**Kick-off: left robotic hand on a display stand**

A rental firm hires out robot equipment to trade fairs, film sets and laboratories. It wants a five-finger bionic hand that stands on a table as an exhibit and comes off its stand to go on a customer's arm. Visitors handle it, hirers drive it carelessly, and it goes out again the next week.

**What it must do**
- Left hand with eleven joints. Fingers curl; the thumb swings across the palm and bends.
- Carry 1 kg at each fingertip and 1.5 kg at the thumb tip.
- Make any full movement, unloaded, within 1.5 s.
- Pinch a small object between thumb and index finger, and feel it on both sides. All five tips sense touch.
- Keep its grip if the supply is cut. Grips may last minutes.

**Limits**
- It handles things made for people: palm at most 95 mm wide, and 115 mm from wrist face to middle knuckle.
- Customers' arms differ, so all drives and electronics sit in the hand.
- Hand and stand together under 900 g. The stand covers at most 150 mm of table, stands free on a shelf and can be bolted down.
- Supply 24 V, 60 W at most, with CAN, through one six-pole M8 connector to IEC 61076-2-104. The cable leaves at the back of the stand.

**Hard use**
- Indoors and dry, with dust and greasy fingers.
- 250,000 full grips between overhauls.
- A 40 N sideways knock on the thumb tip does no damage.
- The hire depot replaces a finger or thumb with hand tools and no soldering.

**Making it**
We build 150 a year. This is a premium product, though not one without a cost limit. We are a precision machining shop. The volume won't pay for hardened production tools, and two fitters do all the assembly.

---

## What a kilogram at the tip means at the knuckle

If a finger's tip curls as its knuckle bends, the load point moves further per degree than on a stiff finger. On the middle finger, the longest, it moves about 108 mm per radian when open. So 9.81 N × 0.108 m = 1.06 N m at the knuckle. The thumb's point moves about 99 mm per radian: 14.7 N × 0.0987 m = 1.45 N m. Sideways, the thumb load acts 61 mm from the swivel axis: 0.90 N m.

A grip that lasts minutes and survives a power cut has to be held by friction, not current.

## Eleven joints, six drives, one palm

| Choice | Option | Result |
|---|---|---|
| Driven joints | Motor at every joint | A 12 × 36 mm gearmotor fills a first link (12 mm between cheeks, 37 mm between pins on the little finger) and still needs about 6:1 more for the middle joint. Out |
| | One drive per finger, two in the thumb, bars for the rest | Six drives. Chosen |
| Finger drive | Cord on a drum | 56 mNm on a drum of 4 mm radius pulls 14 N; the knuckle needs about 120 N. It also needs a brake. Out |
| | Screw in line with its motor | 13.5 + 27.5 + 2.6 + 12.5 + 36 = 92 mm below the knuckle. The thumb drive leaves about 74 mm under the index knuckle, so the palm grows to 119 mm against 115. Out |
| | Screw beside its motor | 63 mm. Chosen |
| Thumb swivel | Spur pair | 11:1 with a 12-tooth pinion of module 0.5 makes a 66 mm wheel, and it doesn't lock. Out |
| | Worm and wheel | 26:1 in a block 33.6 mm wide, and it locks at rest. Chosen |

## The finger: screw, crank and crossed bar

The motor gives 56 mNm at 0.73 A. Two 24-tooth gears turn an M4 × 0.7 screw. Less a tenth for losses, at friction 0.12, that pulls 50.4 / (1.77 × 0.203) = 140 N. The bronze push rod is the nut. A link 8 mm long joins it to the first link on a lever of 9.0 to 12 mm. At the worst place, 140 × 9.0 × 0.9, less 30 N mm for the return spring, gives 1.1 N m against 1.06.

The screw's lead angle is 3.6° and its friction angle about 7.9°, so load can't drive it back.

A 3 mm web in the knuckle fork lies between two 4 × 9 mm thrust bearings, one for each direction. The gearhead therefore takes no thrust. A shim picked for each stack leaves 0.02 mm of end play.

A bar crosses from fork to tip and curls the middle joint about 1:1. A torsion spring there opens the finger with 14 to 27 N mm. The finger's weight asks 13, so the joints stay on one flank and the tip doesn't flop.

## The thumb: swing, bend, pinch

**Swivel.** The motor's 87 mNm, less 4 in the bearings, × 26 × 0.447 = 0.96 N m, rated at 0.95, against 0.90. At 9.1 mm radius that puts 104 N on the teeth: 104 / (5.6 × 0.7 × 0.35) = 76 MPa. The thumb's shaft is hollow, so its leads pass along the axis.

**Bend.** A screw drive in a tilting housing, the dome, pulls a trunnion nut between the thumb's two halves. 168 N × 10.0 mm × 0.9 = 1.5 N m against 1.45.

**Pinch.** With one upright swivel and one bend, the thumb can't lay its flat pad against a finger. It pinches with its end, so its touch sensor wraps 160° round the end of the blade.

## Pieces: mill and turn, mould only rubber

At 150 a year, most metal pieces are milled from plate or turned from bar. That asks for open pockets, corner radii a cutter can reach, and bores in line.

| Pieces | Material | Process and what it asks |
|---|---|---|
| Palm frame, forks, links, tip cores, thumb yoke, dome | Aluminium 7075-T6 | Milled; pin and bush seats reamed |
| Palm shell, swivel block and cap, thumb halves | Aluminium 6061-T6 | Milled; visible ones polished, cap anodised black |
| Wrist flange | Aluminium 6061-T6 | Turned, then drilled in a jig |
| Push rods, drive links, worm wheel, thumb nut, nose, gland, bushes | Phosphor bronze | Turned, some then milled; wheel hobbed |
| Lead screws, pinions, headed pins, dome pins | Stainless 303 | Turned; pinion teeth hobbed |
| Screw gears | Brass C360 | Turned and hobbed |
| Worm | 16MnCr5 | Turned, case-hardened, journals ground |
| Coupling bars; thumb bar | Stainless 304; 301 spring steel | Laser cut flat, eyes reamed |
| Return springs | Spring steel | Wound, stress-relieved |
| Tip covers, palm and thumb pads | NBR | Pressed in simple moulds, bonded on |
| Stand, back cover | PA12 | Printed from nylon powder, no tooling |
| Main board | FR4 | Etched, reflowed |

Bought: six gearmotors with encoders, ball and thrust bearings, dowels, touch sensors, connectors and screws.

## Power, leads and touch

The 24 V enters through an M8 socket in the wrist. One board behind the frame makes 12 V for the motors and 3.3 V for logic, and a heat pad leads the converter's heat into the frame. The controller must hold the six motors to 4.2 A together, since their own limits add up to 4.6 A, too much for the supply. So far it only limits each motor (item 3). Each motor has six wires to its own plug.

Each sensor has a flat tail 1.6 × 0.12 mm. In a finger it runs down the tip's back, behind the middle joint and before the knuckle, so one joint gives what the other takes up. The tails end in flip-lock sockets.

The thumb motor's wires flex at every stroke. They are high-flex wire, and swing round into the hollow shaft so that twisting takes part of the movement.

When the supply fails, a capacitor keeps the logic up long enough to save the positions.

## Building and repairing

1. Build each finger on its fork as a tested unit.
2. Build the thumb, press it on the swivel shaft with the cap off, lay in its leads and close the cap.
3. Screw the four fingers to the frame, then fit shell and pad.
4. Slide thumb and block in as one; add wrist, board and back cover.
5. Set the hand in the stand with six radial M3 screws. A key pin allows one way round.

To change the thumb, the hand comes off its stand, then wrist flange and back cover come off; thumb and block then come out by two screws and their plugs. A finger takes longer: once the thumb is out, board and shell come off as well. I accept that to keep the palm short.

## Check against the brief

- **Palm:** met. About 82 mm wide, 101 mm from wrist face to middle knuckle.
- **Mass under 900 g:** to be weighed. The budget is 680 g; a sum over the pieces comes nearer 770 g.
- **Stand:** met. 128 mm across, four bolt holes, cable window at the back. Standing free, a push of about 2 N at the fingertips tips it, so it must be bolted where people touch it.
- **Eleven joints, all drives and electronics in the hand:** met.
- **On a customer's arm:** not finished. The wrist has a 50 mm spigot with six M3 threads, but the adapter to each arm is still to be designed.
- **Tip loads:** to be tested. The calculation gives 1.1 against 1.06 N m at the finger, 1.5 against 1.45 and 0.95 against 0.90 at the thumb. Margins are 3 to 6%, less than friction may vary, and these torques are for strokes of a second or two, a third of the time.
- **1.5 s:** met, about 1.2 s for each drive (finger: 15.5 mm at 13 mm/s).
- **Grip without power:** met for the screws. The worm's lead angle is 5°, nearer its friction angle, so it is to be tested under vibration. There is no release by hand, so a visitor's finger caught in the grip stays caught without power (item 1 below). If the saved positions are lost, the hand finds zero by opening, and drops what it holds. It does so only on the host's command, and someone must hold the load first.
- **Pinch:** to be tested; made with the thumb's end, not its flat.
- **Touch in five tips:** met.
- **24 V, CAN and M8:** met. **60 W:** not met as drawn. All six motors at their own limits would take 4.6 A × 12 V = 55 W, which leaves 5 W for losses and logic. A converter at 90% would lose 6 W, so with the logic and the input's reverse diode it would come to about 63 W. Held to 4.2 A together, which isn't in the model yet (item 3), they would take 4.2 × 12 / 0.9 = 56 W, plus about 2 W for logic and diode: 58 W. The rated loads need only 4.0 A, but the 90% is a guess and 2 W is all that's left, so the input must be measured with all six straining before the first hand goes out.
- **250,000 grips:** to be tested. The thumb's wires and the return springs, at up to about 1,430 MPa, are the weak spots; the spring wire's grade must be chosen and its fatigue strength shown against that stress. The push rods' threads slide about 120 km in that time, so their wear must be measured. The knuckles have no seals, so dust gets in: the test must include dust and grease, and if the joints wear, they need seals.
- **40 N knock:** not met by the sum, and to be tested. At the thumb's very end it acts 68 mm from the swivel axis, so the teeth take 40 × 68 / 9.1 = 300 N, or about 220 MPa, still to be set against the yield of the bronze chosen. The upper swivel bearing takes 40 × 98 / 10.2, plus 40, plus half the tooth load: about 575 N. Its static rating is 570 N, so it has no margin (item 2).
- **Repair without soldering:** met, but slow: even for the thumb, wrist flange and back cover come off.
- **Tooling:** met but for one cutter: the worm wheel needs its own small hob, made to the worm's size. That is a hardened tool, so I still have to ask you whether the volume pays for it. Only rubber needs moulds. Measuring and shimming five bearing stacks costs fitters' time. Whether two fitters can build 150 a year isn't shown; the first assemblies must be timed.
- **Cost:** not costed.

## To do next

The model below has none of these changes yet. All three hold up its release.

1. Give fingers and thumb a release that works from outside without power, such as a key on each screw; the saved positions are then false, so the hand must find zero before it works again. Where the key gets in, and how fast it frees a finger, must be worked out; it may cost palm length.
2. Fit a stronger upper swivel bearing, or set the two further apart, and redo the sum. The block may grow thicker.
3. Make the controller hold the six motors to 4.2 A together.

design.py (build123d, millimetres) builds the pieces and their assembly, and ends with product, the parts list, where each made piece names the folder of its shop programs. Its other words: bodies: what moves as one, the first standing still; joins: how the copies of a body hold; joints: a tree, each at 0 in the pose drawn; stops: copies that meet at the end of a range; loops: pins that close a linkage; couples: gears, screws, belts and cables; springs: their two ends; cables: drawn only; order: each copy with the way it comes from, and how far; show: about six seconds of the product at work; yearly: how many are made in a year; spec: the ratings, loads, sizes and flows of such a product; drives: what moves each axis; tools: tool points with their payload. Part 1 of 3:

FILE: design.py
"""Five-finger bionic left hand on its stand: 11 joints, six screw and worm drives inside the hand."""

import math
from collections import namedtuple

from build123d import *


# ---- Fits and threads
PRESS, RUN, LEAD_IN = 0.02, 0.03, 0.25  # interference, running play, chamfer at a seat's mouth
PIVOT_D, BOND = 3, 0.02  # the last: room for retaining compound round a bearing's outer ring
PIN_D = 2.5  # hardened ISO 8734 dowels, m6, pressed into holes reamed under size
SHAFT_OVER = 0.009  # the middle of m5, under the inner rings of the swivel shaft
PITCH = {1.6: 0.35, 2: 0.4, 2.5: 0.45, 3: 0.5, 4: 0.7, 8: 1, 10: 0.5, 11: 0.5}
CLEAR = {1.6: 1.8, 2: 2.2, 2.5: 2.7, 3: 3.2}
SUNK = 2.24  # head of an ISO 10642 screw, in diameters
BUSH_D, BUSH_L, FLANGE_D, FLANGE_T = 4, 1.8, 5.5, 0.3  # the flanges leave each bushed joint 0.3 of end play
THRUST_D, THRUST_T, THRUST_ROOM = 9, 4, 9.2  # every lead screw lies between two F4-9M thrust bearings
SHIM_D, SHIM_T, END_PLAY = 8, 0.2, 0.02  # each of these stacks is measured, and its shim picked to leave this play
KEY_AT, KEY_D, KEY_DEPTH = 3.6, 1.5, 2  # holes for one pin spanner in the thumb's nose and the worm's gland
OVERRUN = 2  # degrees from the end of a joint's working range to its stop

# ---- Stand and wrist
FOOT_D, FOOT_T, FOOT_BOLTS, FOOT_BOLT_D, FOOT_BOLT_AT = 128, 6, 96, 4.5, 56
COLUMN_D, COLUMN_WALL, WRIST_Z = 68, 5, 68
FOOT_POCKET, FOOT_RIBS, FOOT_RIB_W, FOOT_BOSS_D = (37, 59, 3.8), 8, 2.5, 13  # pockets under the foot: radius from, to, depth
CABLE_WINDOW, TIE_SLOT = (14, 13, 30), (11, 2, 16, 20)  # in the column's back, for the host's M8 plug: width, z from, to; x, width, z from, to
SPIGOT_D, SPIGOT_L, WRIST_BORE = 50, 9, 43.5
WRIST_D, WRIST_RIM, WRIST_H, WRIST_TOP_D, WRIST_WALL = 58, 6, 8.5, 42, 2.2
PILOT_D, PILOT_H, WRIST_RECESS = 12, 3, (55, 1.5, 5)  # recess: diameter, from, to
SOCKET_M, SOCKET_L, SOCKET_COLLAR = 8, 13, (11, 1.5)  # an M8 x 1 socket of IEC 61076-2-104, screwed in from above: its plug passes the pilot's bore in the frame
RADIAL_ANGLES, RADIAL_DROP = [8 + 60 * k for k in range(6)], 4.5
WRIST_SCREWS = [(x, y) for x in (-11, 10) for y in (-10.5, 2.5)]
WRIST_DOWEL, KEY_L = (0, -11), 6  # the second: a dowel in the spigot's back lets the hand go in one way round only

# ---- Palm, in the product's coordinates
FACE_Y, SEAM_Y, BACK_Y = -22.2, 6.5, 19
PALM_Z, PALM_TOP = 80.5, 165
# Outlines run round circles (x, z, radius), from the top left down and up again on the right.
SEAM_OUTLINE = [(-44, PALM_TOP, 0), (-20, PALM_Z + 18, 18), (12, PALM_Z + 26, 26), (-6, 122, 45), (38.5, PALM_TOP, 0)]
FACE_OUTLINE = [(-39.3, PALM_TOP, 0), (-25, 95, 10), (15, 93, 8), (-9, 133, 45), (36, PALM_TOP, 0)]
BACK_OUTLINE = [(-34, 143, 0), (-19, 100, 11), (11, 103, 14), (-8, 122, 39), (30, 137, 0)]
FACE_BLEND = [(0, 0), (0.18, 0.015), (0.35, 0.05), (0.6, 0.15), (0.8, 0.36), (0.93, 0.66), (1, 1)]  # share of the depth, share of the inset
BACK_BLEND = [(0, 0), (0.3, 0.03), (0.6, 0.17), (0.82, 0.43), (0.95, 0.76), (1, 1)]
RIM = [(-48, 154.8, 0), (-22.3, 158.8, 4), (-19.5, 160.7, 3), (-1.8, 161.6, 3), (1.8, 156.8, 4), (16.8, 156.2, 3), (20.3, 150.3, 4), (42, 147.6, 0)]
ARCH_X, ARCH_Z, ARCH_R, ARCH_FOOT = (-29.5, -3.4), 100, 6, 93.5
PAD_OUTLINE = [(-36.6, 154.2, 2), (-35, 104.5, 2), (-1.2, 104.5, 9), (-1.2, 92, 4), (3.5, 86.4, 3), (19.5, 86.4, 7), (34.8, 118, 45), (34.8, 146, 2),
               (19.2, 148, 5), (15.6, 153.8, 2), (0.8, 154.4, 5), (-2.8, 159.1, 2), (-19, 158.3, 3), (-21.8, 156.5, 5)]
PAD_SEAT, PAD_T, PAD_PLAY = 0.8, 1.4, 0.1
RIB_COUNT, RIB_PITCH, RIB_W, RIB_H, RIB_TOP, RIB_BOW, RIB_X, RIB_MARGIN = 18, 3.7, 2.1, 0.9, 154, 330, -12, 1.8
SHELL_WALL, SHELL_STEPS = 1.1, [(-4, 0.05), (-9, 0.12), (-13, 0.23), (-16, 0.36), (-18.5, 0.51), (-20.3, 0.7)]  # floor y and share of the inset of each step inside
SHELL_POSTS, POST_D, POST_Y = [(-19.3, 150), (0.8, 150), (11.5, 94)], 4.6, -7
COVER_WALL, COVER_RIM = 1.7, 1

# ---- Frame and board
PLATE_T, FOOT_Z, FOOT_X, FOOT_Y = 2, WRIST_Z + WRIST_H, (-27, 15), -15
FRAME_OUTLINE = [(-38.8, 154.8, 2), (-31, 110, 6), (FOOT_X[0], 100, 6), (FOOT_X[0], FOOT_Z, 0), (FOOT_X[1], FOOT_Z, 0), (FOOT_X[1], 88, 4), (32.2, 100.5, 6), (36, 147.1, 2),
                 (19.2, 149.1, 4), (15.8, 155, 2), (0.8, 155.5, 4), (-2.8, 160.2, 2), (-19, 159.4, 3), (-21.8, 157.6, 4)]
THICK_T, THICK_Z, HEAD_ROOM = 4, (93, 122), 4.2  # the plate is thicker where it alone carries the fingers
WEB_Z = [(146.5, 153.5), (146.5, 153.5), (141, 147)]
FRAME_WINDOWS = [[(-31, -15.3)], [(-46, -15.3)], [(-46, -15.3)], [(-23, -15.3), (-46, -32)]]  # along each fork
BOARD_Y, BOARD_T, BOARD_W, BOARD_Z, BOARD_CORNER, STANDOFF_L = 11.3, 1, 56, (92, 134), 7, 5
BOARD_WINDOW = (-17.5, 5), (81.4, 106)  # for the swivel motor's tail, the leads and the board's two capacitors
BOARD_SCREWS = [(-24.5, 130.5), (24.5, 130.5), (-21, 98.5), (21, 98.5)]
CAN_X, CAN_Z = (0.4, -12), 97.5  # the inlet's and the logic's capacitor stand on the board's front, in that window
HEAT_PAD_X, HEAT_PAD_Z, HEAT_PAD_T = (7.2, 17), (101, 120), 1  # leads the converter's heat into the frame, squeezed to 0.8

# ---- Fingers. A finger's own axes: x along the knuckle pin, -y to the palm side, z along the finger
Finger = namedtuple("Finger", "name x z fan bend link")
FINGERS = [Finger("index", -33, 165.5, -11, 4, 40), Finger("middle", -10, 169, -4, 7, 43),
           Finger("ring", 10.5, 164.5, 1, 7, 40), Finger("little", 29.5, 157.5, 6, 8, 37)]
KNUCKLE_Y, KNUCKLE_RANGE, KNUCKLE_HEAD = -4, 85, (6.2, 1.4)
LINK_W, LINK_GAP, LINK_FRONT, LINK_HUB, LINK_EDGE = 16, 12, -9, 7, 1.5
LINK_TOP_HUB = (1.3, 5.2)  # set back from the middle joint, radius
WINDOW_Z, NOTCH_DROP, GUIDE_Y = 12.8, 8.5, -4
EAR_W, EAR_R, EYE_R, BAR_T, BAR_W, BAR_SLOT, BAR_SHORT = 11.1, 5, 2.1, 3.04, 3, 3.3, 0.4
BAR_SET = 0.5  # the shank meets the upper eye this far toward the palm, to pass the return spring
CRANK, ANCHOR, HORN = (-6.4, 9.6), (3.3, 4.2), (-4.6, 3)  # pins of drive link, bar's foot and bar's head
DRIVE_LINK_L, DRIVE_LINK_W, DRIVE_HEAD_W, DRIVE_EYE_W, DRIVE_EYE_TOP = 8, 3.4, 11.8, 2.4, 4.3
ROD_Y, ROD_D, ROD_TOP, ROD_L, ROD_THREAD, ROD_VENT = -9, 7, 3, 27.5, 22.1, -4.4
FORK_W, FORK_TOP, FORK_BOTTOM, FORK_NOSE, FORK_CHEEK, LEAD_HOLE_Y = 14, -9.3, -56, 5.2, -22, -1.5
LINK_BACK, LINK_NOTCH = 5, 9  # inside of the link's back wall, and its lower end
FORK_FOOT, STOP_W, STOP_BACK = -43.5, 6.8, 6.8  # the foot holds the thrust bearings; the link's back wall stops on a horn between the ears
LEAD_HOLE_D, LEAD_SLEEVE_BORE, LEAD_SLEEVE_Z = 3.2, 2.6, (-13.8, -5.8)  # a sensor's tail has no plug, and its end, 2.5 wide, pulls through
TAIL_T, TAIL_R, TAIL_EDGE, TAIL_X = 0.12, 4.2, -1.9, (-2.9, -4.6)  # the tail, 1.6 wide, lies in a rebate: its radius on the hub, its inner edge, the tail's place on blade and hub
# A torsion spring on each middle joint opens the finger with 14 to 27 N mm: more than the finger's weight asks (13), and the way a grip loads it, so pins and thread stay on one flank
SPRING_WIRE, SPRING_D, SPRING_PITCH, SPRING_WRAP, SPRING_FREE, SPRING_LEGS = 0.6, 4.3, 0.62, 10 * 360 + 102, 92, (10, 4)  # free: degrees of preload; legs: on the link's back wall, on the core
SPRING_ROOM, SPRING_SEAT, SPRING_SLOPE = EAR_W - 2 * BUSH_L, 2.6, 25  # its pocket in the core: width, floor, lean of the floor
SPRING_L = SPRING_PITCH * SPRING_WRAP / 360
FORK_BACK, FORK_WINDOW = SEAM_Y - KNUCKLE_Y, (-42, -22)
MOTOR_Y, MOTOR_FACE, MOTOR_D, MOTOR_L, MOTOR_SHAFT, MOTOR_HOLES = 3, -52, 12, 36, (2, 10), 4.5
SHAFT_FLAT, HUB_D, HUB_L = 0.75, 7, 3.4  # the motor shaft's flat, and the hubs that are clamped on it
FORK_SCREWS = [(-3.5, -11.8), (3.5, -11.8), (-4.5, -54), (4.5, -54)]
SCREW_M, SCREW_TIP, THRUST_Z, THRUST_WEB, SCREW_BUSH_D, COLLAR_D, COLLAR_T = 4, -20.2, -52.1, 3, 5.5, 6, 1.5
MODULE, PINION_TEETH, GEAR_TEETH, GEAR_T, GEAR_BORE, BACKLASH = 0.5, 24, 24, 3, 3, 0.04
SCREW_SEAT, GEAR_Z = THRUST_Z + THRUST_WEB + THRUST_T, THRUST_Z - SHIM_T - THRUST_T - END_PLAY - GEAR_T
GEAR_NUT_T, SCREW_END = 2, GEAR_Z - 2.6
TIP_BASE, TIP_T = 6.4, 13.6  # the rubber's rim, and its thickness there
BLADE_W, BLADE_BACK, SENSOR, BED_FLOOR = 8, 4.5, (7, 0.8, 13), 5.2
# lean: below and above the fixed last joint; touch: where the rated load acts; foot, reach, end: where the blade's face starts, and centre and radius of its end
Tip = namedtuple("Tip", "length width lean ear_w hub horn slot touch foot reach end")
LONG_TIP = Tip(53, 15, (12, 44), EAR_W, EAR_R, HORN, (-BAR_SLOT / 2, BAR_SLOT / 2), (-15.6, 29.9), -0.5, (-19, 42.5), 1.6)
SHORT_TIP = LONG_TIP._replace(length=45, touch=(-13.6, 24.9), reach=(-16, 36))

# ---- Thumb swivel, from its axis at the block's top face
SWIVEL_AT, SWIVEL_TURN, SWIVEL_RANGE = (-23, -42, 93), 80, 95
BLOCK_LEFT, BLOCK_RIGHT, BLOCK_FRONT, BLOCK_NOSE, BLOCK_CORNER_R, BLOCK_T, CAP_T = -6, 19.1, -16, (1.5, 16), 12, 12.5, 4  # the nose: x of its centre, radius
BLOCK_BACK, BLOCK_NOTCH = SEAM_Y - SWIVEL_AT[1], (3, 37, 2.5)  # behind the notch only a lug goes on to the frame: x, y, corner
WORM_MODULE, WORM_D, WORM_L, WHEEL_TEETH, WHEEL_T = 0.7, 8, 7.6, 26, 5.6
WORM_X, WORM_Z = (WORM_D + WORM_MODULE * WHEEL_TEETH) / 2, -6.7
WHEEL_D, WHEEL_ROOM, THROAT_R, WORM_BACKLASH = 20.9, 21.2, 4, 0.02  # the last is taken off worm and wheel alike
SHAFT_D, SHAFT_BORE, SHAFT_Z, SHAFT_SHOULDER, RACE_D, RACE_T, RACE_Z = 8, 5, (-13.2, 8.3), 10, 16, 4, (-3.6, -13.8)  # two 618/8 bearings, 570 N static against about 350 in a full grip
SHAFT_PILOT, KEYWAY_W, KEYWAY_DEPTH, KEYWAY_END = 5, 2 + RUN, 0.7, 3.3  # above the first the shaft is a slip fit, so that the yoke's dog is in the keyway before the press fit bites
BOSS_D, BOSS_H, RACE_LIP, CAP_FLOOR = 19, 1.1, 13.5, 0.8  # the upper bearing's boss is the neck under the yoke
CAP_BACK, CAP_EDGE, CAP_FLAT = 24, 1, 9.2  # the last: the spigot's flat passes the worm
FLUTE_Y, FLUTE_D, FLUTE_DEPTH = 7, 3.2, 0.4  # the seam down the block's right flank
STOP_R, STOP_Z, STOP_L, STOP_SLOT = 12.2, -3.2, 6, 2.9  # a dowel in the block runs in an arc slot under the yoke
STOP_AT = 90 + SWIVEL_TURN + SWIVEL_RANGE / 2
# The worm lies between an F3-8M and an F4-9M thrust bearing, each over 900 N static; a threaded gland shuts them in and is its rear bush
WORM_BODY_D, WORM_JOURNAL_D, WORM_SHOULDERS, WORM_CLAMP, WORM_ROOM = 6.2, 4, (-4.2, 7.4), 5.6, 9.5
FRONT_THRUST_D, FRONT_THRUST_T, GLAND_M, GLAND_L = 8, 3.5, 10, 4
NOSE_RACE_D, NOSE_RACE_Y, NOSE_RACE_T, NOSE_RELIEF = 6, -10, 2, (5, 0.8)  # its front ball bearing takes no thrust
WORM_NOSE_D = PIVOT_D - 0.01  # the nose slides into that bearing by hand as the worm is screwed through the wheel, and floats in it
GLAND_Y = WORM_SHOULDERS[1] + THRUST_T
SWIVEL_MOTOR_D, SWIVEL_MOTOR_L, SWIVEL_SHAFT_L, SWIVEL_MOTOR_Y, SWIVEL_CLAMP_Y = 10, 35, 12, GLAND_Y + GLAND_L, 22
WORM_END, WORM_BORE_L, GLAND_TAP = SWIVEL_MOTOR_Y - 1, SWIVEL_SHAFT_L - 0.2, GLAND_Y - 1.6  # the first leaves 0.5 to the motor's boss
DOG_SCREW = (6.5, 2, 1.5)  # length of the thread, diameter and length of the dog
BLOCK_SCREW, BLOCK_BACK_SCREW, BLOCK_TAP = (5.5, 31), (-0.5, -6), 4.8  # (x, y) from below; (x, z) from the back, and its thread's depth
CAP_SCREW, CAP_TOP_SCREW, PLUG_X, PLUG_DEPTH = (3, -12.3), (5, 14.5), 6.5, 10
VENT_D, VENT_AT, VENT_L = 2, -44, 2.2  # old grease leaves by the small hole in the corner
WIRE_W, WIRE_DEPTH, WIRE_WAY = 4.8, 3, [(-2.2, 18), (-2.2, 33.5), (5, 41)]

# ---- Thumb. The yoke's own axes: x along the pins, y outward, z up
THUMB_PIVOT, DRIVE_PIVOT, THUMB_LEAN, THUMB_RANGE, THUMB_L = (26.5, 16.5), (12, 15), 31, 60, 62
THUMB_ANCHOR, TRUNNION = (4, 2.2), (-2.7, 44.3)  # in the thumb's axes
THUMB_TIP, THUMB_BAR_W, THUMB_BAR_T = Tip(29, 16.4, (8, 16), 13.1, 4.6, (-5.2, 2.6), (2.2, 3.9), (-8.1, 18.7), -3, (-4.4, 23.2), 3), 2.7, 1.52
SENSOR_WRAP = 160  # the thumb pinches with its end, against the index finger's pad, so its sensor goes on round the blade's end
THUMB_STOP, SCREW_RELIEF = (4.5, 8.2, 6.5), 0.4  # the thumb's back wall stops on the yoke's heel: y from, to, z; the screw's tip enters the core
YOKE_GAP, YOKE_FLAT, YOKE_Z, YOKE_FLOOR, YOKE_SLOT_Z, YOKE_LEDGE, YOKE_CLAMP_Z = 17.3, 21.1, 1.4, 2.8, 13.7, 14.2, 3.8
YOKE_SPOT_D = 3.4  # the dog screw's hole starts on a spot face, level with the cheek
YOKE_TAIL_FLOOR, YOKE_SEAM_Z, YOKE_SEAM_FLOOR = 6.3, (5.9, 6.4), [(0, 5.6, 12.3), (13.6, 18, 0), (-13.6, 18, 0)]  # a seam runs round the yoke's foot
YOKE_ROWS = [(-7, 7, -1, 9, 3), (-5.5, 14, -2, 14, 5.5), (-2, 21, -2.5, 21, 7), (3, 25, -2.5, 25.5, 7), (10, 26, -2.5, 29, 7), (22, 26, -2.5, 30, 7), (38, 26, -2.5, 30, 7)]  # y, width, z from, z to, corner
DOME_W, DOME_PIN_L = 16.4, 4
DOME_ROWS = [(-9, -7.4, 7, 14.6), (-6, -11, 7, DOME_W), (-2, -13.4, 7, DOME_W), (2, -13.8, 7, DOME_W), (5.5, -12.2, 7, DOME_W), (8.5, -9.6, 7, DOME_W),
             (11.5, -7.8, 7, DOME_W), (14.5, -7, 7, DOME_W)]  # z, y from, y to, width
DOME_NOTCH = (-4, -3.6, 3.3)  # the tail is cut away where the motor's leads leave: y, z, corner
DOME_WAY_W, DOME_WAY_ROOF = 10, -1.6  # a groove in the notch's roof passes over the leads in the shaft's mouth when the thumb is fully bent
SHOULDER, SNOUT_D, THUMB_MOTOR_L, THUMB_MOTOR_FACE, MOTOR_CLAMP = 24.2, 12.6, 32, 23, 18
THUMB_WEB, THUMB_COLLAR_D, THUMB_COLLAR_T, THUMB_SCREW_TIP = 24.3, 8, 3, 56
THUMB_COLLAR = THUMB_WEB + THRUST_T
THUMB_THRUST = THUMB_COLLAR + THUMB_COLLAR_T
NOSE_M, NOSE_END, NOSE_FLOOR, SNOUT_END = 11, 37, THUMB_THRUST + THRUST_T + SHIM_T + END_PLAY, THUMB_COLLAR + 0.4
NOSE_TAP, NOSE_PILOT = 0.8, 2.1  # above the web: the tap's tip, and the nose's first thread, which stays 0.3 clear of the tap's lead of two pitches
THUMB_W, THUMB_HEAD = 26.4, (4.4, 0.8)
THUMB_ROWS = [(-10, THUMB_W, 8.2), (0, THUMB_W, 8.2), (10, THUMB_W, 8.2), (20, 25.3, 8.2), (30, 23.2, 8.1), (40, 20.9, 7.8), (50, 19, 7.3), (60, 18.1, 6.9), (70, 18, 6.8)]  # z, width, back
THUMB_FRONT, THUMB_SLOPE = -24, 0.27  # the palm side at the pivot, and its rise a millimetre
THUMB_PAD_T, THUMB_PAD_CROWN, THUMB_FLANK_HOLE = 2.3, 36, (1.4, 29.5)
THUMB_MOUTH, THUMB_SCREWS, THUMB_PAD = 19.5, [(1.4, 18), (-6.7, 51)], (20, 52.5, 18, 11.8)  # pad: z from, z to, and its widths there

LOW, HIGH = (Align.CENTER, Align.CENTER, Align.MIN), (Align.CENTER, Align.CENTER, Align.MAX)
X, Y, Z = Vector(1, 0, 0), Vector(0, 1, 0), Vector(0, 0, 1)


# ---- Plane geometry

def turned(point, degrees, about=(0, 0)):
    """The point turned anticlockwise, then carried to `about`."""
    c, s = math.cos(math.radians(degrees)), math.sin(math.radians(degrees))
    return (about[0] + point[0] * c - point[1] * s, about[1] + point[0] * s + point[1] * c)


def heading(a, b):
    """How far the line from a to b leans from the second axis, anticlockwise."""
    return math.degrees(math.atan2(a[0] - b[0], b[1] - a[1]))


def meet(a, ra, b, rb):
    """The point ra from a and rb from b that lies left of the line from a to b."""
    d = math.dist(a, b)
    along = (d * d + ra * ra - rb * rb) / (2 * d)
    return turned((-math.sqrt(ra * ra - along * along), along), heading(a, b), a)


def belt(circles):
    """A face whose outline runs anticlockwise round circles (x, y, radius), like a belt; a negative radius is a hollow."""
    runs = []
    for (x0, y0, r0), (x1, y1, r1) in zip(circles, circles[1:] + circles[:1]):
        way = math.atan2(y1 - y0, x1 - x0) + math.asin((r0 - r1) / math.hypot(x1 - x0, y1 - y0))
        out = Vector(math.sin(way), -math.cos(way))
        runs.append((Vector(x0, y0) + out * r0, Vector(x1, y1) + out * r1))
    edges = []
    for (a, b), (c, _) in zip(runs, runs[1:] + runs[:1]):
        edges.append(Edge.make_line(a, b))
        if (c - b).length > 1e-6:
            edges.append(Edge.make_tangent_arc(b, b - a, c))
    return Face(Wire(edges))


def rounded(corners):
    """A face from anticlockwise corners (x, y, radius)."""
    circles = []
    for a, (x, y, r), b in zip(corners[-1:] + corners, corners, corners[1:] + corners[:1]):
        back, on = (Vector(*a[:2]) - Vector(x, y)).normalized(), (Vector(*b[:2]) - Vector(x, y)).normalized()
        centre = Vector(x, y) + (back + on).normalized() * (r / math.sin(math.radians(back.get_angle(on)) / 2))
        circles.append((centre.X, centre.Y, math.copysign(r, on.cross(back).Z)))
    return belt(circles)


def patch(x, y, r=0):
    """A rectangle from x[0] to x[1] and y[0] to y[1]."""
    return rounded([(x[0], y[0], r), (x[1], y[0], r), (x[1], y[1], r), (x[0], y[1], r)])


def disc(x, y, d):
    return Face(Wire.make_circle(d / 2)).moved(Pos(x, y))


def oval(wide, thick):
    """A section a little fuller than an ellipse."""
    full = lambda v: math.copysign(abs(v) ** 0.8, v)
    points = [(wide / 2 * full(round(math.cos(k * math.pi / 6), 9)), thick / 2 * full(round(math.sin(k * math.pi / 6), 9))) for k in range(12)]
    return Face(Wire([Edge.make_spline([Vector(p) for p in points], periodic=True, parameters=list(range(13)))]))


def teeth(count, module=MODULE, backlash=BACKLASH, shift=0, addendum=MODULE):
    """The section of a 20 degree involute gear, with a tooth on +x. shift: how far the hob stands off."""
    pitch, angle = module * count / 2, math.radians(20)
    base, root, tip = pitch * math.cos(angle), pitch - 1.25 * module + shift, pitch + addendum
    foot = max(base, root + 0.05)
    middle = foot + 0.45 * (tip - foot)
    involute = lambda a: math.tan(a) - a
    half = lambda r: math.degrees((math.pi * module / 2 - backlash + 2 * shift * math.tan(angle)) / (2 * pitch) + involute(angle) - involute(math.acos(min(base / r, 1))))
    edges = []
    for k in range(count):
        at = lambda r, side, more=0: turned((r, 0), (k + more) * 360 / count + side * half(r))
        edges += [Edge.make_line(at(root, -1), at(foot, -1)), Edge.make_three_point_arc(at(foot, -1), at(middle, -1), at(tip, -1)),
                  Edge.make_three_point_arc(at(tip, -1), at(tip, 0), at(tip, 1)), Edge.make_three_point_arc(at(tip, 1), at(middle, 1), at(foot, 1)),
                  Edge.make_line(at(foot, 1), at(root, 1)), Edge.make_three_point_arc(at(root, 1), at(root, 0, 0.5), at(root, -1, 1))]
    return Face(Wire(edges))


# ---- Features, called inside a BuildPart

def across(face, x0, x1, mode=Mode.ADD):
    """A side view (y, z), drawn out from x0 to x1."""
    extrude(Plane.YZ.offset(x0) * face, x1 - x0, dir=X, mode=mode)


def through(face, y0, y1, mode=Mode.ADD):
    """A front view (x, z), drawn out from y0 to y1."""
    extrude(Plane.XZ.offset(-y0) * face, y1 - y0, dir=Y, mode=mode)


def upward(face, z0, z1, mode=Mode.ADD):
    """A plan (x, y), drawn out from z0 to z1."""
    extrude(Plane.XY.offset(z0) * face, z1 - z0, dir=Z, mode=mode)


def spun(profile, mode=Mode.ADD):
    """A half section (radius, z), turned about z."""
    revolve(Plane.XZ * Face(Wire.make_polygon(profile)), Axis.Z, mode=mode)


def hole(at, way, d, depth, mouth=0, point=False):
    """A hole from `at` along `way`. mouth: the diameter of a 90 degree countersink; point: it ends in the drill's cone."""
    with Locations(Plane(at, z_dir=way)):
        Cylinder(d / 2, depth, align=LOW, mode=Mode.SUBTRACT)
        if mouth:
            Cone(mouth / 2, d / 2, (mouth - d) / 2, align=LOW, mode=Mode.SUBTRACT)
        if point:
            with Locations((0, 0, depth)):
                Cone(d / 2, 0, 0.3 * d, align=LOW, mode=Mode.SUBTRACT)


def seat(at, way, d, depth):
    """A reamed hole with its lead-in."""
    hole(at, way, d, depth, mouth=d + 2 * LEAD_IN)


def tapped(at, way, m, depth, point=True):
    """A blind thread, with the tap drill two pitches deeper."""
    hole(at, way, m, depth)
    hole(at, way, m - PITCH[m], depth + 2 * PITCH[m], point=point)


def place(finger):
    """Where a finger's knuckle lies in the palm."""
    return Pos(finger.x, KNUCKLE_Y, finger.z) * Rot(0, finger.fan, 0)


def on_plate(finger, x, z):
    """A point of a finger's fork, as (x, z) in the palm."""
    return turned((x, z), -finger.fan, (finger.x, finger.z))


# ---- Stand and wrist

def make_stand():
    r, inside, ledge = COLUMN_D / 2, COLUMN_D / 2 - COLUMN_WALL, WRIST_Z - SPIGOT_L - 1
    with BuildSketch() as pockets:
        Circle(FOOT_POCKET[1])
        Circle(FOOT_POCKET[0], mode=Mode.SUBTRACT)
        with PolarLocations(FOOT_BOLTS / 2, FOOT_RIBS, FOOT_BOLT_AT):
            Rectangle(FOOT_D / 4, FOOT_RIB_W, mode=Mode.SUBTRACT)
        with PolarLocations(FOOT_BOLTS / 2, 4, FOOT_BOLT_AT):
            Circle(FOOT_BOSS_D / 2, mode=Mode.SUBTRACT)
    with BuildPart() as stand:
        revolve(Plane.XZ * rounded([(inside, 0, 0), (FOOT_D / 2, 0, 0.5), (FOOT_D / 2, FOOT_T, 4.5), (r, FOOT_T, 6), (r, WRIST_Z, 1),
                                    (SPIGOT_D / 2 + 0.9, WRIST_Z, 0), (SPIGOT_D / 2 + 0.15, WRIST_Z - 0.75, 0), (SPIGOT_D / 2 + 0.15, ledge, 0), (inside, ledge - 4, 0)]), Axis.Z)
        with Locations((0, 0, FOOT_T)), PolarLocations(FOOT_BOLTS / 2, 4, FOOT_BOLT_AT):
            CounterSinkHole(FOOT_BOLT_D / 2, FOOT_BOLT_D / 2 + 0.8, FOOT_T, 90)
        for angle in RADIAL_ANGLES:
            out = X.rotate(Axis.Z, angle)
            hole(out * r + Z * (WRIST_Z - RADIAL_DROP), -out, 3.4, r - SPIGOT_D / 2 + 1, mouth=3 * SUNK)
        upward(pockets.sketch, 0, FOOT_POCKET[2], Mode.SUBTRACT)
        # The host's plug passes the window; a tie through the slots beside it grips the cable
        through(patch((-CABLE_WINDOW[0] / 2, CABLE_WINDOW[0] / 2), CABLE_WINDOW[1:], 6), inside - 5, r + 1, Mode.SUBTRACT)
        for x in (-TIE_SLOT[0], TIE_SLOT[0]):
            through(patch((x - TIE_SLOT[1] / 2, x + TIE_SLOT[1] / 2), TIE_SLOT[2:], 0.5), inside - 5, r + 1, Mode.SUBTRACT)
        through(patch((-PIN_D / 2 - 0.25, PIN_D / 2 + 0.25), (WRIST_Z - RADIAL_DROP - PIN_D, WRIST_Z + 2), 1), 0, WRIST_BORE / 2 + KEY_L + 0.5, Mode.SUBTRACT)  # way of the key
    return stand.part


def make_wrist_flange():
    ceiling, top = WRIST_H - WRIST_WALL, WRIST_H + PILOT_H
    spigot, pilot = SPIGOT_D / 2 - 0.02, PILOT_D / 2 - 0.02
    with BuildPart() as wrist:
        spun([(SOCKET_M / 2, ceiling), (WRIST_BORE / 2, ceiling), (WRIST_BORE / 2, WRIST_RECESS[2]), (WRIST_RECESS[0] / 2, WRIST_RECESS[2]), (WRIST_RECESS[0] / 2, WRIST_RECESS[1]),
              (WRIST_BORE / 2, WRIST_RECESS[1]), (WRIST_BORE / 2, -SPIGOT_L), (spigot - 0.6, -SPIGOT_L), (spigot, 0.6 - SPIGOT_L), (spigot, 0),
              (WRIST_D / 2, 0), (WRIST_D / 2, WRIST_RIM - 0.8), (WRIST_D / 2 - 0.8, WRIST_RIM), (WRIST_TOP_D / 2, WRIST_H), (pilot, WRIST_H), (pilot, top - 0.5),
              (pilot - 0.5, top), (SOCKET_M / 2, top)])
        for x, y in WRIST_SCREWS:
            hole((x, y, ceiling), Z, CLEAR[3], WRIST_WALL)
        hole((*WRIST_DOWEL, ceiling), Z, PIN_D - PRESS, WRIST_WALL)
        hole((0, SPIGOT_D / 2, -RADIAL_DROP), -Y, PIN_D - PRESS, 4)
        for angle in RADIAL_ANGLES:
            out = X.rotate(Axis.Z, angle)
            hole(out * (SPIGOT_D / 2) - Z * RADIAL_DROP, -out, 3, 4)
    return wrist.part


# ---- Palm

def palm_outline(outline, inset, wall=0):
    """The palm's front view, that share of the way from the seam's outline to this one, less a wall."""
    circles = [tuple(a + (b - a) * inset for a, b in zip(start, end)) for start, end in zip(SEAM_OUTLINE, outline)]
    return belt([(x, z, r - wall) if r else (x - math.copysign(wall, x), z - 2 * wall * inset, 0) for x, z, r in circles])


def palm_body(outline, y, blend, wall=0):
    """The palm from the seam to the face at y, up to the stepped rim; with a wall, the room inside."""
    start = SEAM_Y - math.copysign(wall / 4, y)
    above = rounded([*RIM, (RIM[-1][0], PALM_TOP + 5, 0), (RIM[0][0], PALM_TOP + 5, 0)])
    above = Face(above.outer_wire().offset_2d(COVER_RIM)) if wall else above
    with BuildPart() as body:
        loft([Plane.XZ.offset(-start - (y - wall - start) * depth) * palm_outline(outline, inset, wall) for depth, inset in blend])
        through(above, FACE_Y - 1, BACK_Y + 1, Mode.SUBTRACT)
    return body.part


def make_palm_shell():
    skin = palm_body(FACE_OUTLINE, FACE_Y, FACE_BLEND)
    with BuildPart() as shell:
        add(skin)
        for floor, inset in SHELL_STEPS:
            through(palm_outline(FACE_OUTLINE, inset, SHELL_WALL), floor, SEAM_Y, Mode.SUBTRACT)
        through(rounded([(-50, 70, 0), (ARCH_X[1], 70, 0), (ARCH_X[1], ARCH_Z, ARCH_R), (ARCH_X[0], ARCH_Z, ARCH_R), (ARCH_X[0], ARCH_FOOT, 0), (-50, ARCH_FOOT, 0)]), FACE_Y - 1, SEAM_Y, Mode.SUBTRACT)
        through(patch((ARCH_X[0] + 5, FOOT_X[1] + 0.3), (70, 88), 3.5), FOOT_Y - 0.3, SEAM_Y, Mode.SUBTRACT)
        through(rounded(PAD_OUTLINE), FACE_Y - 1, FACE_Y + PAD_SEAT, Mode.SUBTRACT)
        for x, z in SHELL_POSTS:
            through(disc(x, z, POST_D), SHELL_STEPS[-1][0], POST_Y)
            tapped((x, POST_Y, z), -Y, 2, 5.2)
    return shell.part


def make_back_cover():
    skin, room = (palm_body(BACK_OUTLINE, BACK_Y, BACK_BLEND, wall) for wall in (0, COVER_WALL))
    with BuildPart() as cover:
        add(skin)
        add(room, mode=Mode.SUBTRACT)
        through(palm_outline(BACK_OUTLINE, 0, 0.8) & patch((-50, FOOT_X[0]), (70, ARCH_FOOT + 2)), SEAM_Y, SEAM_Y + 1.5)  # shuts the corner beside the thumb block
        through(patch((FOOT_X[0] - 0.4, FOOT_X[1] + 0.4), (70, 88)), SEAM_Y - 1, SEAM_Y + PLATE_T + 0.4, Mode.SUBTRACT)
        for x, z in BOARD_SCREWS:
            hole((x, BACK_Y, z), -Y, 2.4, 3, mouth=2 * SUNK)
    return cover.part


def make_palm_frame():
    back, thick, block_z = SEAM_Y + PLATE_T, SEAM_Y + THICK_T, SWIVEL_AT[2] - BLOCK_T
    with BuildPart() as frame:
        through(rounded(FRAME_OUTLINE), SEAM_Y, back)
        through(rounded(FRAME_OUTLINE) & patch((-50, 50), THICK_Z), back, thick)
        upward(rounded([(FOOT_X[0], back, 0), (FOOT_X[0], FOOT_Y, 5), (FOOT_X[1], FOOT_Y, 5), (FOOT_X[1], back, 0)]), FOOT_Z, block_z)
        through(rounded([(5, FOOT_Z, 0), (FOOT_X[1], FOOT_Z, 0), (FOOT_X[1], 98, 3), (8.6, 98, 3), (8.6, block_z, 2.5), (5, block_z, 0)]), POST_Y, SEAM_Y)
        # Webs between the forks set the fan of the fingers
        for left, right, span in zip(FINGERS, FINGERS[1:], WEB_Z):
            flank = lambda f, side, z: (f.x + side * (FORK_W / 2 + 0.05) / math.cos(math.radians(f.fan)) + (z - f.z) * math.tan(math.radians(f.fan)), z, 0.8)
            through(rounded([flank(left, 1, span[0]), flank(right, -1, span[0]), flank(right, -1, span[1]), flank(left, 1, span[1])]), POST_Y, SEAM_Y)
        for finger, windows in zip(FINGERS, FRAME_WINDOWS):
            for window in windows:
                through(Pos(finger.x, finger.z) * Rot(0, 0, -finger.fan) * patch((-5, 5), window, 2.5), SEAM_Y, thick, Mode.SUBTRACT)
            for x, z in (on_plate(finger, *at) for at in FORK_SCREWS):
                hole((x, back, z), -Y, CLEAR[2], PLATE_T)
                hole((x, back, z), Y, HEAD_ROOM, THICK_T)
        through(patch(*BOARD_WINDOW, 3.5), SEAM_Y, thick, Mode.SUBTRACT)
        for x, z in BOARD_SCREWS:
            through(disc(x, z, 4.4), back, BOARD_Y)
            hole((x, BOARD_Y, z), -Y, 2, BOARD_Y - SEAM_Y)
        for x, z in SHELL_POSTS:
            hole((x, back, z), -Y, CLEAR[2], back - POST_Y)
            hole((x, back, z), Y, HEAD_ROOM, THICK_T)
        seat((0, 0, FOOT_Z), Z, PILOT_D, block_z - FOOT_Z)
        hole((*WRIST_DOWEL, FOOT_Z), Z, PIN_D + RUN, block_z - FOOT_Z)
        for x, y in WRIST_SCREWS:
            tapped((x, y, FOOT_Z), Z, 3, 4.8)
        hole((SWIVEL_AT[0] + BLOCK_SCREW[0], SWIVEL_AT[1] + BLOCK_SCREW[1], FOOT_Z), Z, CLEAR[2.5], block_z - FOOT_Z, mouth=2.5 * SUNK)
        hole((SWIVEL_AT[0] + BLOCK_BACK_SCREW[0], back, SWIVEL_AT[2] + BLOCK_BACK_SCREW[1]), -Y, CLEAR[2.5], PLATE_T, mouth=2.5 * SUNK)
    return frame.part


def board_outline():
    """The board seen from the back, from the middle of its lower edge."""
    side, high = BOARD_W / 2, BOARD_Z[1] - BOARD_Z[0]
    return [(BOARD_CORNER - side, 0), (side - BOARD_CORNER, 0), (side, BOARD_CORNER), (side, high), (-side, high), (-side, BOARD_CORNER)]


def make_main_board():
    with BuildPart() as board:
        with BuildSketch():
            Polygon(*board_outline(), align=None)
            with Locations([(-x, z - BOARD_Z[0]) for x, z in BOARD_SCREWS]):
                Circle(CLEAR[2] / 2, mode=Mode.SUBTRACT)
        extrude(amount=BOARD_T)
    return board.part


def make_palm_pad():
    top = FACE_Y + PAD_SEAT - PAD_T
    with BuildSketch() as mat:
        add(rounded(PAD_OUTLINE))
        offset(amount=-PAD_PLAY)
    with BuildSketch() as ribs:
        with Locations((RIB_X, RIB_TOP - RIB_BOW)):
            for k in range(RIB_COUNT):
                Circle(RIB_BOW - k * RIB_PITCH + RIB_W / 2)
                Circle(RIB_BOW - k * RIB_PITCH - RIB_W / 2, mode=Mode.SUBTRACT)
        offset(mat.sketch, -RIB_MARGIN, mode=Mode.INTERSECT)
    with BuildPart() as pad:
        through(mat.sketch, top, top + PAD_T)
        through(ribs.sketch, top - RIB_H, top)
    return pad.part


# ---- Fingers

def make_knuckle_fork():
    side, ear, nose, web_top = FORK_W / 2, EAR_W / 2, ROD_Y - FORK_NOSE, THRUST_Z + THRUST_WEB
    with BuildPart() as fork:
        upward(patch((-side, side), (-4.5, FORK_BACK)), FORK_BOTTOM, FORK_TOP)
        upward(patch((-FORK_NOSE, FORK_NOSE), (nose, -4.5)), FORK_FOOT, FORK_TOP)
        upward(rounded([(-side, -4.5, 0), (-side, nose, 4.5), (side, nose, 4.5), (side, -4.5, 0)]), FORK_BOTTOM, FORK_FOOT)
        across(belt([(-EAR_R, FORK_TOP, 0), (6, FORK_TOP, 0), (*ANCHOR, 2.4), (0, 0, EAR_R)]), -ear, ear)
        horn = [turned((y, LINK_NOTCH), -OVERRUN) for y in (STOP_BACK, LINK_BACK - 0.7)]
        across(belt([(6, FORK_TOP, 0), (*horn[0], 0), (*horn[1], 0), (0, 0, EAR_R)]), -STOP_W / 2, STOP_W / 2)
        across(patch((-8, 8), (-6.5, 10)), -BAR_SLOT / 2, BAR_SLOT / 2, Mode.SUBTRACT)
        seat((ear, 0, 0), -X, BUSH_D, EAR_W)
        seat((-ear, 0, 0), X, BUSH_D, 1)
        hole((ear, *ANCHOR), -X, PIN_D - PRESS, EAR_W)
        # A web with the screw's bush lies between two thrust bearings; the upper one slides in through a window in the front
        hole((0, ROD_Y, FORK_TOP), -Z, ROD_D + BOND, FORK_TOP - SCREW_SEAT, mouth=ROD_D + 2 * LEAD_IN)
        through(patch((-THRUST_D / 2 - 1.6, THRUST_D / 2 + 1.6), (web_top, SCREW_SEAT + 0.3), 1.6), nose, ROD_Y + THRUST_ROOM / 2, Mode.SUBTRACT)
        seat((0, ROD_Y, FORK_BOTTOM), Z, THRUST_ROOM, THRUST_Z - FORK_BOTTOM)
        seat((0, ROD_Y, THRUST_Z), Z, SCREW_BUSH_D, THRUST_WEB)
        # The motor slides in from the back
        through(patch((-MOTOR_D / 2 - 0.1, MOTOR_D / 2 + 0.1), (MOTOR_FACE, MOTOR_FACE + MOTOR_L + 2.5), 2.5), MOTOR_Y - MOTOR_D / 2 - 0.2, FORK_BACK, Mode.SUBTRACT)
        through(patch((-side, side), (MOTOR_FACE, FORK_CHEEK)), MOTOR_Y - MOTOR_D / 2 - 0.2, FORK_BACK, Mode.SUBTRACT)
        upward(belt([(0, MOTOR_Y, 2), (0, FORK_BACK + 3, 2)]), FORK_BOTTOM, MOTOR_FACE, Mode.SUBTRACT)
        for x in ((-side, -FORK_NOSE), (FORK_NOSE, side)):
            across(patch((-5, MOTOR_Y), (FORK_FOOT, FORK_CHEEK)), *x, Mode.SUBTRACT)
        across(patch((ROD_Y - 1.75, ROD_Y + 1.75), FORK_WINDOW, 1.7), -side, side, Mode.SUBTRACT)  # lightens the guide
        hole((0, LEAD_HOLE_Y, 0), -Z, LEAD_HOLE_D, 16)  # way for the sensor's lead
        for x in (-MOTOR_HOLES, MOTOR_HOLES):
            hole((x, MOTOR_Y, FORK_BOTTOM), Z, CLEAR[1.6], 6)
            hole((x, MOTOR_Y, FORK_BOTTOM), Z, 3.3, 1.8)
        for x, z in FORK_SCREWS:
            tapped((x, FORK_BACK, z), -Y, 2, 3.8)
    return fork.part


def first_link(length):
    side, gap, notch = LINK_W / 2, LINK_GAP / 2, length - NOTCH_DROP
    with BuildPart() as link:
        across(belt([(0, 0, LINK_HUB), (LINK_TOP_HUB[0], length, LINK_TOP_HUB[1]), (LINK_FRONT + 3, notch - 1.5, 3), (LINK_FRONT + 3, 8, 3)]), -side, side)
        fillet([e for e in link.edges() if abs(e.center().X) > gap], LINK_EDGE)
        upward(patch((-gap, gap), (LINK_FRONT + 1.5, LINK_BACK), 3.3), -10, length + 10, Mode.SUBTRACT)
        through(patch((-gap, gap), (-15, LINK_NOTCH), 2.5), -12, 12, Mode.SUBTRACT)
        through(patch((-gap, gap), (0, WINDOW_Z), 1.3), -12, -4, Mode.SUBTRACT)
        through(patch((-gap, gap), (length - 7, length + 15), 2.5), -12, 12, Mode.SUBTRACT)
        through(patch((-gap, gap), (notch, length + 15), 5), -12, -4, Mode.SUBTRACT)
        seat((side, 0, 0), -X, PIVOT_D, LINK_W)
        seat((side, 0, length), -X, PIVOT_D - PRESS, LINK_W)
        for y, z in (CRANK, (GUIDE_Y, length / 2 + 1)):
            hole((side, y, z), -X, PIN_D - PRESS, LINK_W)
    return link.part


def make_first_link():
    return first_link(FINGERS[0].link)


def make_long_link():
    return first_link(FINGERS[1].link)


def make_short_link():
    return first_link(FINGERS[3].link)


def coupling_bar(length):
    span = length - BAR_SHORT
    with BuildPart() as bar:
        with BuildSketch():
            with Locations((0, 0), (0, span)):
                Circle(EYE_R)
            add(belt([(0, 0, BAR_W / 2), (-BAR_SET, span, BAR_W / 2)]))
            with Locations((0, 0), (0, span)):
                Circle((PIN_D + RUN) / 2, mode=Mode.SUBTRACT)
        extrude(amount=BAR_T)
    return bar.part


def make_coupling_bar():
    return coupling_bar(FINGERS[0].link)


def make_long_bar():
    return coupling_bar(FINGERS[1].link)


def make_short_bar():
    return coupling_bar(FINGERS[3].link)


def blade(tip):
    """The side view of what stands in a tip's rubber, and the lean of its sensor face."""
    foot, r = (tip.foot, TIP_BASE - 0.5), tip.end
    lean = heading(foot, tip.reach) + math.degrees(math.asin(r / math.dist(foot, tip.reach)))
    return belt([(*foot, 0), (BLADE_BACK, foot[1], 0), (*tip.reach, r)]), foot, lean, math.sqrt(math.dist(foot, tip.reach) ** 2 - r * r)


def tail_track(tip):
    """The floor of the rebate for a sensor's tail: out of the bed, over the blade's end, down its back and 120 degrees round the hub."""
    return belt([(*turned((TAIL_R, -7), -120), 0), (0, 0, TAIL_R), (TAIL_R - 3, 5, 3), (*tip.reach, tip.end - SENSOR[1])])


def tip_core(tip):
    ear, (outline, foot, lean, face) = tip.ear_w / 2, blade(tip)
    if tip is THUMB_TIP:  # its end is smaller by the sensor that wraps it
        heel = (BLADE_BACK, foot[1])
        ramp = turned((0, face - 5), heading(heel, tip.reach) - math.degrees(math.asin(tip.end / math.dist(heel, tip.reach))), heel)
        outline = belt([(*foot, 0), (*heel, 0), (*ramp, 0), (*tip.reach, tip.end - SENSOR[1])])
    with BuildPart() as core:
        across(belt([(0, 0, tip.hub), (BLADE_BACK, foot[1], 0), (-4.6, foot[1] - 1, 1), (*tip.horn, 2.3)]), -ear, ear)
        across(outline, -BLADE_W / 2, BLADE_W / 2)
        # Bed for the sensor and rebate for its tail
        start, slope = turned((SENSOR[1], 0), lean, foot), math.tan(math.radians(lean))
        corner, end = (start[0] + (start[1] - BED_FLOOR) * slope, BED_FLOOR), turned((SENSOR[1], face + 4), lean, foot)
        across(rounded([(end[0] - 5, BED_FLOOR, 0), (*corner, 1.6), (*end, 0), (end[0] - 5, end[1], 0)]), -ear, ear, Mode.SUBTRACT)
        across(patch((-30, 10), (-10, 50)) - tail_track(tip), -ear, TAIL_EDGE, Mode.SUBTRACT)
        across(patch((-10, 10), (-10, 7 if tip.slot[0] < 0 else 5.3)), *tip.slot, Mode.SUBTRACT)
        if tip is THUMB_TIP:
            across(patch((-10, 10), (-10, SCREW_RELIEF)), -SCREW_M / 2 - 0.3, tip.slot[0], Mode.SUBTRACT)
        else:
            across(Rot(0, 0, SPRING_SLOPE) * patch((-10, 10), (-10, SPRING_SEAT)), -SPRING_ROOM / 2, SPRING_ROOM / 2, Mode.SUBTRACT)  # pocket of the return spring
        seat((ear, 0, 0), -X, BUSH_D, tip.ear_w)
        seat((-ear, 0, 0), X, BUSH_D, 1)
        hole((ear, *tip.horn), -X, PIN_D - PRESS, tip.ear_w)
    return core.part


def make_long_core():
    return tip_core(LONG_TIP)


def make_short_core():
    return tip_core(SHORT_TIP)


def make_thumb_core():
    return tip_core(THUMB_TIP)


def tip_skin(length, width, lean):
    """The outer body of a fingertip: sections at even steps along a line that bends at the fixed last joint, and a dome."""
    dome, (low, high) = 5.5, lean
    count = round((length - TIP_BASE - dome) / 2.6)
    at, sections = (-0.5, TIP_BASE), []
    for k in range(count + 1):
        share = k / count
        way = low + (high - low) * (1 + math.tanh(5 * (share - 0.5))) / 2
        wide, thick = width * (1 - 0.16 * share ** 2), TIP_T * (1 - 0.2 * share ** 2)
        at = turned((0, (length - TIP_BASE - dome) / count if k else 0), way, at)
        sections.append(Pos(0, *at) * Rot(way * min(2.5 * share, 1), 0, 0) * oval(wide, thick))
    for angle in map(math.radians, (22, 44, 65, 84)):
        sections.append(Pos(0, *turned((0, dome * math.sin(angle)), way, at)) * Rot(way, 0, 0) * oval(wide * math.cos(angle), thick * math.cos(angle)))
    loft(sections)


def tip_cover(tip):
    with BuildPart() as cover:
        tip_skin(tip.length, tip.width, tip.lean)
        across(blade(tip)[0], -BLADE_W / 2, BLADE_W / 2, Mode.SUBTRACT)
    return cover.part


def make_long_cover():
    return tip_cover(LONG_TIP)


def make_short_cover():
    return tip_cover(SHORT_TIP)


def make_thumb_cover():
    return tip_cover(THUMB_TIP)


SPRING_TIPS = (SPRING_D / 2, -SPRING_LEGS[0], 0), (*turned((SPRING_D / 2, SPRING_LEGS[1]), SPRING_WRAP), SPRING_L)


def make_return_spring():  # right-handed, and wound tighter as the finger closes
    with BuildPart() as spring:
        with BuildLine() as wire:
            coil = Helix(SPRING_PITCH, SPRING_L, SPRING_D / 2)
            Line(SPRING_TIPS[0], coil @ 0)
            Line(coil @ 1, SPRING_TIPS[1])
        with BuildSketch(Plane(SPRING_TIPS[0], z_dir=Y)):
            Circle(SPRING_WIRE / 2)
        sweep(path=wire.line)
    return spring.part

def make_push_rod():
    r = (ROD_D - RUN) / 2
    with BuildPart() as rod:
        spun([(0, -ROD_L), (r - 0.3, -ROD_L), (r, 0.3 - ROD_L), (r, ROD_TOP - 0.8), (r - 0.8, ROD_TOP), (0, ROD_TOP)])
        tapped((0, 0, -ROD_L), Z, SCREW_M, ROD_THREAD, point=False)  # blind and flat-bottomed, so that the pin sits in solid prongs on a whole floor
        across(patch((-5, 5), (-2.7, 5)), -DRIVE_EYE_W / 2 - 0.05, DRIVE_EYE_W / 2 + 0.05, Mode.SUBTRACT)
        hole((r, 0, 0), -X, PIN_D - PRESS, ROD_D)
        hole((0, -r, ROD_VENT), Y, 1.6, r)  # the thread is greased here, with the finger open and the hand shut up
    return rod.part


def make_drive_link():
    with BuildPart() as link:
        across(belt([(0, 0, EYE_R), (0, DRIVE_LINK_L, EYE_R)]), -DRIVE_LINK_W / 2, DRIVE_LINK_W / 2)
        for side in (-1, 1):
            across(patch((-3, 3), (-3, DRIVE_EYE_TOP)), *sorted((side * DRIVE_EYE_W / 2, side * DRIVE_LINK_W)), Mode.SUBTRACT)
        with Locations((0, 0, DRIVE_LINK_L)):
            Cylinder(EYE_R, DRIVE_HEAD_W, rotation=(0, 90, 0))
        for z in (0, DRIVE_LINK_L):
            hole((DRIVE_HEAD_W / 2, 0, z), -X, PIN_D + RUN, DRIVE_HEAD_W)
    return link.part


def make_lead_screw():  # the journal is END_PLAY longer than bearings, web and shim: gear and nut seat on its shoulder and leave the balls free
    r, journal, neck, collar, end = SCREW_M / 2, (SCREW_M - RUN) / 2, GEAR_BORE / 2, COLLAR_D / 2, SCREW_END
    with BuildPart() as screw:
        spun([(0, end), (0.95, end), (1.25, end + 0.3), (1.25, GEAR_Z + 0.9), (neck, GEAR_Z + 1.15), (neck, GEAR_Z + GEAR_T), (journal, GEAR_Z + GEAR_T), (journal, SCREW_SEAT),
              (collar, SCREW_SEAT), (collar, SCREW_SEAT + COLLAR_T), (r, SCREW_SEAT + COLLAR_T), (r, SCREW_TIP - 0.5), (r - 0.5, SCREW_TIP), (0, SCREW_TIP)])
    return screw.part


def make_pinion():
    with BuildPart() as pinion:
        upward(teeth(PINION_TEETH), 0, GEAR_T)
        Cylinder(HUB_D / 2, HUB_L, align=HIGH)
        seat((0, 0, GEAR_T), -Z, MOTOR_SHAFT[0] + PRESS, GEAR_T + HUB_L)
        hole((0, -HUB_D / 2, -HUB_L / 2), Y, 2, HUB_D / 2)
    return pinion.part


def make_screw_gear():
    with BuildPart() as gear:
        upward(teeth(GEAR_TEETH), 0, GEAR_T)
        hole((0, 0, GEAR_T), -Z, GEAR_BORE - PRESS, GEAR_T, mouth=GEAR_BORE + 0.2)
    return gear.part


def make_bush():  # its bore closes as it is pressed in, and each pair is then reamed in line to this size again
    r, bore = (BUSH_D + PRESS) / 2, (PIVOT_D + RUN) / 2
    with BuildPart() as bush:
        spun([(bore, -BUSH_L), (r - 0.15, -BUSH_L), (r, 0.3 - BUSH_L), (r, 0), (FLANGE_D / 2, 0), (FLANGE_D / 2, FLANGE_T), (bore, FLANGE_T)])
    return bush.part


def headed_pin(grip, head_d, head_h):
    r, groove, end = (PIVOT_D - RUN) / 2, -grip - 0.05, -grip - 1.5
    with BuildPart() as pin:
        spun([(0, end), (r - 0.3, end), (r, end + 0.3), (r, groove - 0.65), (1.15, groove - 0.65), (1.15, groove), (r, groove), (r, 0),
              (head_d / 2, 0), (head_d / 2, head_h / 2), (head_d / 2 - head_h / 2, head_h), (0, head_h)])
    return pin.part


def make_knuckle_pin():
    return headed_pin(LINK_W, *KNUCKLE_HEAD)


def make_thumb_pin():
    return headed_pin(THUMB_W, *THUMB_HEAD)


# ---- Thumb swivel

BLOCK_CORNER = (BLOCK_RIGHT - BLOCK_CORNER_R, BLOCK_FRONT + BLOCK_CORNER_R)
VENT = Vector(*turned((BLOCK_CORNER_R, 0), VENT_AT, BLOCK_CORNER), WORM_Z), -X.rotate(Axis.Z, VENT_AT)


def block_plan(inset, back):
    x, r = BLOCK_NOSE
    return belt([(x, BLOCK_FRONT + r, r - inset), (*BLOCK_CORNER, BLOCK_CORNER_R - inset), (BLOCK_RIGHT - inset, back, 0), (BLOCK_LEFT + inset, back, 0), (BLOCK_LEFT + inset - 6, 19.5, -6)])


def make_swivel_block():
    rear, front = Vector(WORM_X, BLOCK_NOTCH[1], WORM_Z), WORM_SHOULDERS[0]
    with BuildPart() as block:
        upward(block_plan(0, BLOCK_BACK), -BLOCK_T, 0)
        chamfer([e for e in block.edges().group_by(Axis.Z)[-1] if e.center().Y < BLOCK_BACK - 0.1], 0.6)
        upward(patch((BLOCK_NOTCH[0], BLOCK_RIGHT + 5), (rear.Y, BLOCK_BACK + 5), BLOCK_NOTCH[2]), -BLOCK_T, 0, Mode.SUBTRACT)
        hole((BLOCK_RIGHT - FLUTE_DEPTH + FLUTE_D / 2, FLUTE_Y, 0), -Z, FLUTE_D, BLOCK_T)
        Cylinder(BOSS_D / 2, BOSS_H, align=LOW)
        # The wheel's room, which also takes the cap's spigot, and the upper bearing's seat
        seat((0, 0, -BLOCK_T), Z, WHEEL_ROOM, BLOCK_T + RACE_Z[0])
        seat((0, 0, RACE_Z[0]), Z, RACE_D, RACE_T)
        hole((0, 0, 0), Z, RACE_LIP, BOSS_H)
        hole((*turned((STOP_R, 0), STOP_AT), 0), -Z, PIN_D - PRESS, 0.6 - STOP_Z, point=True)
        # Motor, gland, worm and its bearings lie in one stepped bore from the back
        seat(rear, -Y, SWIVEL_MOTOR_D + BOND, rear.Y - SWIVEL_MOTOR_Y)
        for d, floor in ((GLAND_M, GLAND_TAP), (WORM_ROOM, front), (FRONT_THRUST_D + 0.2, front - FRONT_THRUST_T), (NOSE_RACE_D + BOND, NOSE_RACE_Y), (NOSE_RELIEF[0], NOSE_RACE_Y - NOSE_RELIEF[1])):
            hole(rear, -Y, d, rear.Y - floor)
        hole((PLUG_X, BLOCK_FRONT, WORM_Z), Y, 2.5, PLUG_DEPTH, mouth=2.5 * SUNK)
        hole(*VENT, VENT_D, VENT_L, point=True)
        hole((BLOCK_LEFT, SWIVEL_CLAMP_Y, WORM_Z), X, 3, WORM_X - BLOCK_LEFT)  # the motor's set screw
        hole((WORM_X, WORM_CLAMP, -BLOCK_T), Z, CLEAR[2], BLOCK_T + WORM_Z)  # the worm is clamped on the motor's shaft through here
        hole((*BLOCK_SCREW, 0), -Z, 2.5, BLOCK_T, mouth=4)
        tapped((BLOCK_BACK_SCREW[0], BLOCK_BACK, BLOCK_BACK_SCREW[1]), -Y, 2.5, BLOCK_TAP)
        hole((*CAP_TOP_SCREW, 0), -Z, CLEAR[2], BLOCK_T, mouth=2 * SUNK)
        tapped((*CAP_SCREW, -BLOCK_T), Z, 2, 4.6)
        for a, b in zip(WIRE_WAY, WIRE_WAY[1:]):  # open groove for the thumb's leads
            upward(belt([(*a, WIRE_W / 2), (*b, WIRE_W / 2)]), -BLOCK_T, WIRE_DEPTH - BLOCK_T, Mode.SUBTRACT)
    return block.part


def make_swivel_cap():
    floor, top = CAP_FLOOR - BLOCK_T - CAP_T, RACE_Z[1] + RACE_T
    with BuildPart() as cap:
        upward(block_plan(0.7, CAP_BACK), -BLOCK_T - CAP_T, -BLOCK_T)
        fillet(cap.edges().group_by(Axis.Z)[0], CAP_EDGE)
        # A spigot holds the lower bearing; the leads lie in an open channel under it
        upward(disc(0, 0, WHEEL_ROOM - PRESS) & patch((-WHEEL_ROOM, CAP_FLAT), (-WHEEL_ROOM, WHEEL_ROOM)), -BLOCK_T, top)
        seat((0, 0, top), -Z, RACE_D + BOND, RACE_T)
        hole((0, 0, top), -Z, RACE_LIP, top - floor)
        upward(belt([(0, 0, WIRE_W / 2), (WIRE_WAY[0][0], WIRE_WAY[0][1] + 1.5, WIRE_W / 2)]), floor, top, Mode.SUBTRACT)
        hole((*CAP_TOP_SCREW, -BLOCK_T), -Z, 2, CAP_T)
        hole((*CAP_SCREW, -BLOCK_T - CAP_T), Z, CLEAR[2], CAP_T, mouth=2 * SUNK)
    return cap.part


WORM_LEAD, WORM_ANGLE = math.pi * WORM_MODULE, math.degrees(math.atan(WORM_MODULE / WORM_D))
WORM_TURN = 180 - SWIVEL_TURN * WHEEL_TEETH % 360
WORM_CLAMP_WAY = Y.rotate(Axis.Z, -WORM_TURN)  # with the thumb spread, the worm's set screw faces the hole under it


def throat(z):
    """How far the worm's tips fall back from the wheel, z off its middle plane."""
    tip = WORM_D / 2 + WORM_MODULE
    return tip - math.sqrt(tip * tip - z * z)
